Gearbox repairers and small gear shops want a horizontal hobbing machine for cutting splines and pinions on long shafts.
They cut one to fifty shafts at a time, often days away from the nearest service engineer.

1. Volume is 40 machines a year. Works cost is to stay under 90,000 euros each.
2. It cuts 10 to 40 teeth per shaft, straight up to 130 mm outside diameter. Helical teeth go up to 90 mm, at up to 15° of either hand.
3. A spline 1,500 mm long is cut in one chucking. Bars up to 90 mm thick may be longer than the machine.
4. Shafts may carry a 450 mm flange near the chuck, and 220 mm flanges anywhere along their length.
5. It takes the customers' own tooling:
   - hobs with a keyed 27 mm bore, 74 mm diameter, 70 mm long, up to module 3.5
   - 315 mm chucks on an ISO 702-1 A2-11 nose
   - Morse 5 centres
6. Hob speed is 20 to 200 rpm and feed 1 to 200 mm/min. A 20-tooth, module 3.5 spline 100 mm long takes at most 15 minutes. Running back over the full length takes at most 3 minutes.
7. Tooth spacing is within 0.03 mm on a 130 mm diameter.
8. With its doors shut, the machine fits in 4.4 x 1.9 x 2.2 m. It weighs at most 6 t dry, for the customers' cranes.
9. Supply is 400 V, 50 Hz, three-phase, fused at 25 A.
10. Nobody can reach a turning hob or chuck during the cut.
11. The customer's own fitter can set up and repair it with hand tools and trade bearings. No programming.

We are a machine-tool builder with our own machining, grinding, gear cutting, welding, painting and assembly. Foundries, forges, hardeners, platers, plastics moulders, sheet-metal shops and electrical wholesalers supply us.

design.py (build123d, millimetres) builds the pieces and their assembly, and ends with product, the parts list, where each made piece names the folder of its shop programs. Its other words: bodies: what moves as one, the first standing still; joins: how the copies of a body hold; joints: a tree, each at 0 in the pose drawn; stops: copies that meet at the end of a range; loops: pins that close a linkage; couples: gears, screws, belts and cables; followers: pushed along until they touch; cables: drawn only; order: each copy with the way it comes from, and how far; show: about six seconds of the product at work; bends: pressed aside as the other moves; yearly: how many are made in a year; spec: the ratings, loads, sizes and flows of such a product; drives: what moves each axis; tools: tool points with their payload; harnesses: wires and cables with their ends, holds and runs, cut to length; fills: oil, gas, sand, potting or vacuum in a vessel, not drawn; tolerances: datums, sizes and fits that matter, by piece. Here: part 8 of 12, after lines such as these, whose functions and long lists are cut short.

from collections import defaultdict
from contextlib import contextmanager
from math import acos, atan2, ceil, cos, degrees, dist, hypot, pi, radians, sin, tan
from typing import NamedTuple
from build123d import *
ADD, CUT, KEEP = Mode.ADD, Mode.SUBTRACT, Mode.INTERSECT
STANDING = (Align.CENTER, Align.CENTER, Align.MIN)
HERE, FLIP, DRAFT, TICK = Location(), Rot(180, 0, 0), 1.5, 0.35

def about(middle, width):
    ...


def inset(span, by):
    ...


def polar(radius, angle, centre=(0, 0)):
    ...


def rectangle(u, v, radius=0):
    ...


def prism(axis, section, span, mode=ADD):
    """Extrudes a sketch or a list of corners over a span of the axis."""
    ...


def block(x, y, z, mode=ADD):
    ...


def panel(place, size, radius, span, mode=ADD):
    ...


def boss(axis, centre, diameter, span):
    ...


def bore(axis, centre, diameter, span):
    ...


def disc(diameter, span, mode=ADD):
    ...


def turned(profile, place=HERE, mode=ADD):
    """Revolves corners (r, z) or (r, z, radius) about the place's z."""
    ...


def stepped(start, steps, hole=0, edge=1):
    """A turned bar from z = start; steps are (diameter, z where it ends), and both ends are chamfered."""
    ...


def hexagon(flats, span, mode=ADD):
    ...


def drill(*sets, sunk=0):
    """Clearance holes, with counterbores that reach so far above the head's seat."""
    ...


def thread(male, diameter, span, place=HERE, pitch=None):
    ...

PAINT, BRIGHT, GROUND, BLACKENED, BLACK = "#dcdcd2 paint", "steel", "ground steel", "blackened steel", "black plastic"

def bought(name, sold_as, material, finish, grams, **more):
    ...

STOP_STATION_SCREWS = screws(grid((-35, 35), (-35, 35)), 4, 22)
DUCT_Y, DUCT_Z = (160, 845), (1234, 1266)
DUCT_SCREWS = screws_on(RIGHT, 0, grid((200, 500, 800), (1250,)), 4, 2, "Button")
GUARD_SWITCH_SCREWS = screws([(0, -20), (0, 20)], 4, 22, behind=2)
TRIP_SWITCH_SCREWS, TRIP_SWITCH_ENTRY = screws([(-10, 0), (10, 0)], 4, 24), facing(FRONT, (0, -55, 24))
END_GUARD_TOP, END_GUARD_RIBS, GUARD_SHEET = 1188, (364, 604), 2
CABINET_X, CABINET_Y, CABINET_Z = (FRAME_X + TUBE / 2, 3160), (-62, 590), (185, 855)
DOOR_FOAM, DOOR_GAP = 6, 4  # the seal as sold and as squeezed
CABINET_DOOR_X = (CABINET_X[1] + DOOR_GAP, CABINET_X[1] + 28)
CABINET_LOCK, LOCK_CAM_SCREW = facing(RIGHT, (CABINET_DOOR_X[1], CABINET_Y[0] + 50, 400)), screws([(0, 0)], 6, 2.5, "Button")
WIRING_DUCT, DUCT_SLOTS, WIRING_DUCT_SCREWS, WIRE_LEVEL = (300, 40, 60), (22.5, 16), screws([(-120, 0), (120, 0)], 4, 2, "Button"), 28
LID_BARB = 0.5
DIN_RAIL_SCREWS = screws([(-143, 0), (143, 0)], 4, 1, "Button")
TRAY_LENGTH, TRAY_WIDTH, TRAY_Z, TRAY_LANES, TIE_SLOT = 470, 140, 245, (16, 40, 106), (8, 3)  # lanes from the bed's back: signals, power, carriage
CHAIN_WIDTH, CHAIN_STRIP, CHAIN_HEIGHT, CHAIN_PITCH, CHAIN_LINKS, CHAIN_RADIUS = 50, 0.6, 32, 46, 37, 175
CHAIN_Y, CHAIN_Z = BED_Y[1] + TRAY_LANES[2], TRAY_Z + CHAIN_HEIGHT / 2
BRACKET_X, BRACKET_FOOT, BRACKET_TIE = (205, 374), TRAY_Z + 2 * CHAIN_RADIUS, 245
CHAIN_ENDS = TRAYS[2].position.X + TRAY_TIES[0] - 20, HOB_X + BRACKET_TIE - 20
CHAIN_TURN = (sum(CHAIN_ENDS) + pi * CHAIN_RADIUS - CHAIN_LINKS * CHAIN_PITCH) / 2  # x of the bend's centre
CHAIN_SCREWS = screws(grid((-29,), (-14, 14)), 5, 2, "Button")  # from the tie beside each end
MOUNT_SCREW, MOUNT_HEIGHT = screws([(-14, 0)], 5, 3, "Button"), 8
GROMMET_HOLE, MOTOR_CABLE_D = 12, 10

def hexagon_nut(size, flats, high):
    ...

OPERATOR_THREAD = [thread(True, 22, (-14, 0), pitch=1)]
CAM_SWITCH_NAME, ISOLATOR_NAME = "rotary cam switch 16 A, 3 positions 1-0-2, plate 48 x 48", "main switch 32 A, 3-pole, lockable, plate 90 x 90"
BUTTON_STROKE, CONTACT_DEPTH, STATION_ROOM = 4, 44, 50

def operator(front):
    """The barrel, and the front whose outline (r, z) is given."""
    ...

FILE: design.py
def switch_front(size, swing):
    with BuildPart() as front:
        panel(HERE, (size, size), 4, (0, 6))
        disc(20, (0, 6), CUT)
        operator([(size / 2 - 3, 0), (size / 2 - 3, 9)])
        prism("Z", [(0, 0), *[polar(12, swing[0] - 15 + (swing[1] - swing[0] + 30) * k / 6) for k in range(7)]], (5, 9), CUT)
    return front.part


def switch_knob(size):
    with BuildPart() as knob:
        stepped(-12, [(14, -6.1), (10, 9.1), (0.7 * size, 13)], edge=0.5)
        prism("Z", [(0, 0), polar(10, -15), polar(10, 15)], (5.5, 9.1))
        panel(HERE, (0.85 * size, 0.2 * size), 0.09 * size, (13, 13 + 0.35 * size))
    return knob.part


CAM_SWITCH_SWING, ISOLATOR_SWING = (-60, 60), (0, 90)


@bought("Cam switch", CAM_SWITCH_NAME, "PA6", "#3a3c44 plastic", 30, threads=OPERATOR_THREAD)
def make_cam_switch():
    return switch_front(48, CAM_SWITCH_SWING)


@bought("Cam switch knob", CAM_SWITCH_NAME, "PA6", BLACK, 10)
def make_cam_switch_knob():
    return switch_knob(48)


@bought("Main switch", ISOLATOR_NAME, "PA6", "#f0a419 plastic", 80, threads=OPERATOR_THREAD)
def make_main_switch():
    return switch_front(90, ISOLATOR_SWING)


@bought("Main switch knob", ISOLATOR_NAME, "PA6", "#c81e28 plastic", 45)
def make_main_switch_knob():
    return switch_knob(90)


@bought("Key switch", "key selector switch 22 mm with key", "zinc", "#1c8fa8 plastic", 60, threads=OPERATOR_THREAD)
def make_key_switch():
    with BuildPart() as switch:
        stepped(-14, [(22, 0), (58, 2), (28, 12)], edge=0.5)
        prism("X", rectangle((-12, 12), (11, 36), 6), (-1.5, 1.5))
    return switch.part


def contact_block(size, depth):
    with BuildPart() as contacts:
        panel(HERE, size, 2, (-depth, 0))
        disc(22, (-14, 0), CUT)
    return contacts.part


@bought("Contact block", "contact block for 22 mm operators, 1 NO + 2 NC, 240 V 6 A", "PA6", "dark grey plastic", 30, threads=[thread(False, 22, (-14, 0), pitch=1)])
def make_contact_block():
    return contact_block((40, 30), CONTACT_DEPTH)


@bought("Isolator block", "isolator contact block 3-pole 32 A 400 V", "PA6", "dark grey plastic", 190, threads=[thread(False, 22, (-14, 0), pitch=1)])
def make_isolator_block():
    return contact_block((56, 66), 70)


@bought("Stop station", "control station 90 x 90, one 22 mm place, 2 NC", "PC", "#c81e28 plastic", 260, threads=[thread(False, 22, (61, 75), pitch=1)])
def make_stop_station():
    with BuildPart() as station:
        panel(HERE, (90, 90), 8, (0, 75))
        fillet(station.edges().group_by(Axis.Z)[-1], 3)
        disc(22, (60, 75), CUT)
        panel(HERE, (54, 54), 6, (0, STATION_ROOM), CUT)
        drill(STOP_STATION_SCREWS, sunk=65)
    return station.part


@bought("Guard actuator", "coded magnet for a guard sensor, 36 x 56 x 30", "PA6", BLACK, 70)
def make_guard_actuator():
    with BuildPart() as actuator:
        panel(HERE, (36, 56), 3, (0, 30))
        drill(GUARD_SWITCH_SCREWS, sunk=10)
    return actuator.part


@bought("Guard sensor", "coded magnetic guard sensor M18, 2 NC, 24 V, M12 plug", "stainless steel", BLACK, 60, threads=[thread(True, 18, (-40, 0), pitch=1)])
def make_guard_sensor():
    with BuildPart() as sensor:
        stepped(-40, [(18, 0)], edge=0.5)
    return sensor.part


TRIP_SWITCH_NAME = "roller plunger limit switch, 31 x 67, 1 NC 1 NO, 24 V 3 A"


@bought("Trip switch", TRIP_SWITCH_NAME, "zinc", "red plastic", 95)
def make_trip_switch():
    with BuildPart() as switch:
        block(about(0, 31), (-55, 12), (0, 30))
        bore("Y", (0, 12.5), 8.1, (-6, 12))
        bore("Y", (0, 12.5), 11.2, (-6, 2))
        drill(TRIP_SWITCH_SCREWS, sunk=6)
    return switch.part


@bought("Trip plunger", TRIP_SWITCH_NAME, "stainless steel", BRIGHT, 13)
def make_trip_plunger():
    with BuildPart() as plunger:
        boss("Y", (0, 12.5), 8, (0, 25.5))
        boss("Y", (0, 12.5), 11, (0, 2))
        boss("Z", (0, 25.5), 11, about(12.5, 4))
    return plunger.part


@bought("Cable duct", "cable duct 30 x 32, black", "PVC", BLACK, 230)
def make_cable_duct():
    with BuildPart() as duct:
        block((0, 30), DUCT_Y, DUCT_Z)
        block((2, 28), DUCT_Y, inset(DUCT_Z, 2), CUT)
        drill(DUCT_SCREWS, sunk=30)
    return duct.part


def gland_body(cable):
    with BuildPart() as gland:
        turned([(0, -10), (12.5, -10), (12.5, 7), (15, 7), (15, 30, 6), (0, 30)])
        hexagon(30, (0, 7))
        disc(cable, (-10, 30), CUT)
    return gland.part


@bought("Cable gland", "cable gland M25 x 1.5, cable 9 to 17 mm, nylon, IP68", "PA6", BLACK, 20, threads=[thread(True, 25, (-10, 0), pitch=1.5)])
def make_cable_gland():
    return gland_body(14)


@bought("Reducing gland", "cable gland M25 x 1.5 with reducing seal, cable 6 to 13 mm, nylon, IP68", "PA6", BLACK, 22, threads=[thread(True, 25, (-10, 0), pitch=1.5)])
def make_reducing_gland():
    return gland_body(10)


@bought("Gland nut", "hex lock nut M25x1.5, 30 across flats, 3.5 high", "brass", "zinc steel", 8, threads=[thread(False, 25, (0, 3.5), pitch=1.5)])
def make_gland_nut():
    return hexagon_nut(25, 30, 3.5)


@bought("Grommet", "sealing grommet for a 12 hole, cable 4 to 6 mm", "rubber NBR", "black rubber", 2)
def make_grommet():
    with BuildPart() as grommet:
        stepped(-8, [(GROMMET_HOLE + 1, 0), (16, 2)], hole=6.5)
    return grommet.part

@bought("Tie mount", "screw-on cable tie mount 30 x 14, M5", "PA6", BLACK, 3)
def make_tie_mount():
    with BuildPart() as mount:
        prism("Z", rectangle((-22, 8), (-7, 7), 3), (0, MOUNT_HEIGHT))
        block((-3, 3), (-7, 7), (0, MOUNT_HEIGHT - 3), CUT)
        drill(MOUNT_SCREW, sunk=MOUNT_HEIGHT)
    return mount.part


def on_chain(length):
    """The place so far along the chain from its fixed end, with z toward the inside of the bend."""
    lower, arc = CHAIN_ENDS[0] - CHAIN_TURN, pi * CHAIN_RADIUS
    bent = min(max(length - lower, 0), arc)
    return Pos(CHAIN_TURN, CHAIN_Y, CHAIN_Z + CHAIN_RADIUS) * Rot(0, 180 * bent / arc, 0) * Pos(lower + bent - length, 0, -CHAIN_RADIUS)


def chain_band(height):
    low, high = CHAIN_Z, CHAIN_Z + 2 * CHAIN_RADIUS
    with BuildSketch() as band:
        with Locations((CHAIN_TURN, low + CHAIN_RADIUS)):
            Circle(CHAIN_RADIUS + height / 2)
            Circle(CHAIN_RADIUS - height / 2, mode=CUT)
            Rectangle(2 * CHAIN_RADIUS, 4 * CHAIN_RADIUS, align=(Align.MIN, Align.CENTER), mode=CUT)
        for end, z in zip(CHAIN_ENDS, (low, high)):
            with Locations((CHAIN_TURN, z)):
                Rectangle(end - CHAIN_TURN, height, align=(Align.MIN, Align.CENTER))
    return band.sketch


@bought("Energy chain", "closed energy chain wound from 0.6 steel strip on a spring band, 50 x 32, radius 175, 1700 long, with end brackets", "galvanised steel", "zinc steel", 1500, flexible=True)
def make_energy_chain():
    ends = Pos(CHAIN_ENDS[0] + 20, CHAIN_Y, TRAY_Z), Pos(CHAIN_ENDS[1] + 20, CHAIN_Y, BRACKET_FOOT)
    inside = CHAIN_WIDTH - 4 * CHAIN_STRIP
    with BuildPart() as chain:
        prism("Y", chain_band(CHAIN_HEIGHT - 2 * CHAIN_STRIP), about(CHAIN_Y, CHAIN_WIDTH - 2 * CHAIN_STRIP))
        with Locations(*[on_chain(k * CHAIN_PITCH) for k in range(1, CHAIN_LINKS)]):
            Box(6, CHAIN_WIDTH, CHAIN_HEIGHT)  # the laps of the strip
        for end in ends:
            panel(end * Pos(-38, 0, 0), (36, CHAIN_WIDTH), 0, (0, CHAIN_HEIGHT))
        prism("Y", chain_band(CHAIN_HEIGHT - 4 * CHAIN_STRIP), about(CHAIN_Y, inside), CUT)
        for end in ends:
            panel(end * Pos(-28, 0, 0), (16, inside), 0, (0, CHAIN_HEIGHT), CUT)
            panel(end * Pos(-28, 0, 0), (16, inside), 0, (0, CHAIN_SCREWS.grip))
        drill(CHAIN_SCREWS.at(*ends))
    return chain.part


@bought("Wiring duct", "slotted wiring duct 40 x 60, 300 long", "PVC", "grey plastic", 90)
def make_wiring_duct():
    length, width, height = WIRING_DUCT
    with BuildPart() as duct:
        block(about(0, length), about(0, width), (0, height))
        block(about(0, length), about(0, width - 3), (WIRING_DUCT_SCREWS.grip, height), CUT)
        with Locations((0, 0, 10)), GridLocations(DUCT_SLOTS[0], 0, int(length / DUCT_SLOTS[0]), 1):
            Box(DUCT_SLOTS[1], width, height, align=STANDING, mode=CUT)
        for side in (-1, 1):
            block(about(0, length), (side * (width / 2 - LID_BARB - 0.1), side * width / 2), (height - 6, height - 3), CUT)
        drill(WIRING_DUCT_SCREWS)
    return duct.part


@bought("Duct lid", "snap-on lid for a 40 wiring duct, 300 long", "PVC", "grey plastic", 30, flexible=True)
def make_duct_lid():
    length, width, height = WIRING_DUCT
    inside, outside = width / 2, width / 2 + 1.5
    half = [(inside, height), (inside, height - 3), (inside - LID_BARB, height - 3), (inside, height - 6), (outside, height - 6), (outside, height + 1.5, 1.5)]
    with BuildPart() as lid:
        prism("X", half + [(-y, *rest) for y, *rest in half[::-1]], about(0, length))
    return lid.part


LOCK_NAME = "quarter-turn cabinet lock 22, cam 45"


@bought("Lock barrel", LOCK_NAME, "zinc", "chrome", 40, threads=OPERATOR_THREAD)
def make_lock_barrel():
    with BuildPart() as barrel:
        stepped(-30, [(20, -14), (22, 0), (28, 4)], hole=10.1)
        prism("Z", [(0, 0), *[polar(8, angle) for angle in range(-15, 106, 20)]], (0, 4), CUT)
    return barrel.part


@bought("Lock spindle", LOCK_NAME, "zinc", "chrome", 20, threads=[thread(False, 6, (-30.1, -20))])
def make_lock_spindle():
    with BuildPart() as spindle:
        stepped(-30.1, [(10, 4.1), (18, 7)], edge=0.5)
        prism("Z", [(0, 0), polar(7, -15), polar(7, 15)], (0.5, 4.1))
        panel(HERE, (30, 5), 2, (7, 20))
        disc(6, (-31, -18), CUT)
    return spindle.part


@bought("Lock cam", "cam 45 for a quarter-turn lock", "mild steel", "zinc steel", 20)
def make_lock_cam():
    with BuildPart() as cam:
        prism("Z", rectangle((-45, 10), (-10, 10), 6), (0, LOCK_CAM_SCREW.grip))
        for side in (-1, 1):  # ramps draw the door onto its seal
            prism("X", [(side * 3, 0), (side * 10, 0), (side * 10, 2.2)], (-45, -15), CUT)
        drill(LOCK_CAM_SCREW)
    return cam.part


@bought("Lock nut", "hex lock nut M22x1, 26 across flats, 2.5 high", "brass", "zinc steel", 4, threads=[thread(False, 22, (0, 2.5), pitch=1)])
def make_lock_nut():
    return hexagon_nut(22, 26, 2.5)


@bought("Door seal", "self-adhesive edge seal for a cabinet door, EPDM foam, 2.6 m", "foam", "black rubber", 30)
def make_door_seal():
    rim = CABINET_DOOR_X[0]
    with BuildPart() as seal:
        for edge, span, mode in ((0, (rim - DOOR_FOAM, rim), ADD), (GUARD_SHEET, (rim, rim + 8), ADD), (7, (rim - DOOR_FOAM, rim + 8), CUT)):
            prism("X", rectangle(inset(CABINET_Y, edge), inset(CABINET_Z, edge), 8 - edge), span, mode)
    return seal.part


@bought("Top-hat rail", "DIN rail 35 x 7.5, 300 long", "mild steel", "zinc steel", 100)
def make_top_hat_rail():
    half = [(13.5, 0), (13.5, 6.5), (17.5, 6.5), (17.5, 7.5), (12.5, 7.5), (12.5, 1)]
    with BuildPart() as rail:
        prism("X", [(side * y, z) for side in (1, -1) for y, z in half[::side]], (-150, 150))
        drill(DIN_RAIL_SCREWS)
    return rail.part


RAIL_DEVICES = {  # sold as, width, height, depth, height of the front, depth of the shoulders, grams
    "Breaker": ("motor-protective circuit breaker 3-pole, 6.3 to 10 A, 400 V", 45, 90, 76, 45, 50, 290),
    "Pump breaker": ("motor-protective circuit breaker 3-pole + 1 NO, 0.3 to 1.2 A, 400 V", 45, 90, 76, 45, 50, 250),
    "Control breaker": ("circuit breaker 1-pole C6 230 V", 17.8, 85, 68, 45, 44, 70),
    "Contactor": ("rail contactor, 3 poles + 1 NO, 25 A, coil 24 V DC", 45, 85, 97, 51, 68, 254),
    "Safety relay": ("two-channel safety relay 24 V 6 A", 22.5, 100, 115, 80, 95, 193),
    "Power supply": ("rail power supply 400 V to 24 V 5 A 120 W", 40, 125, 113, 110, 100, 432),
    "Terminal row": ("twelve rail terminals 4 mm2 24 A", 62.4, 48, 42, 33, 31, 87),
}
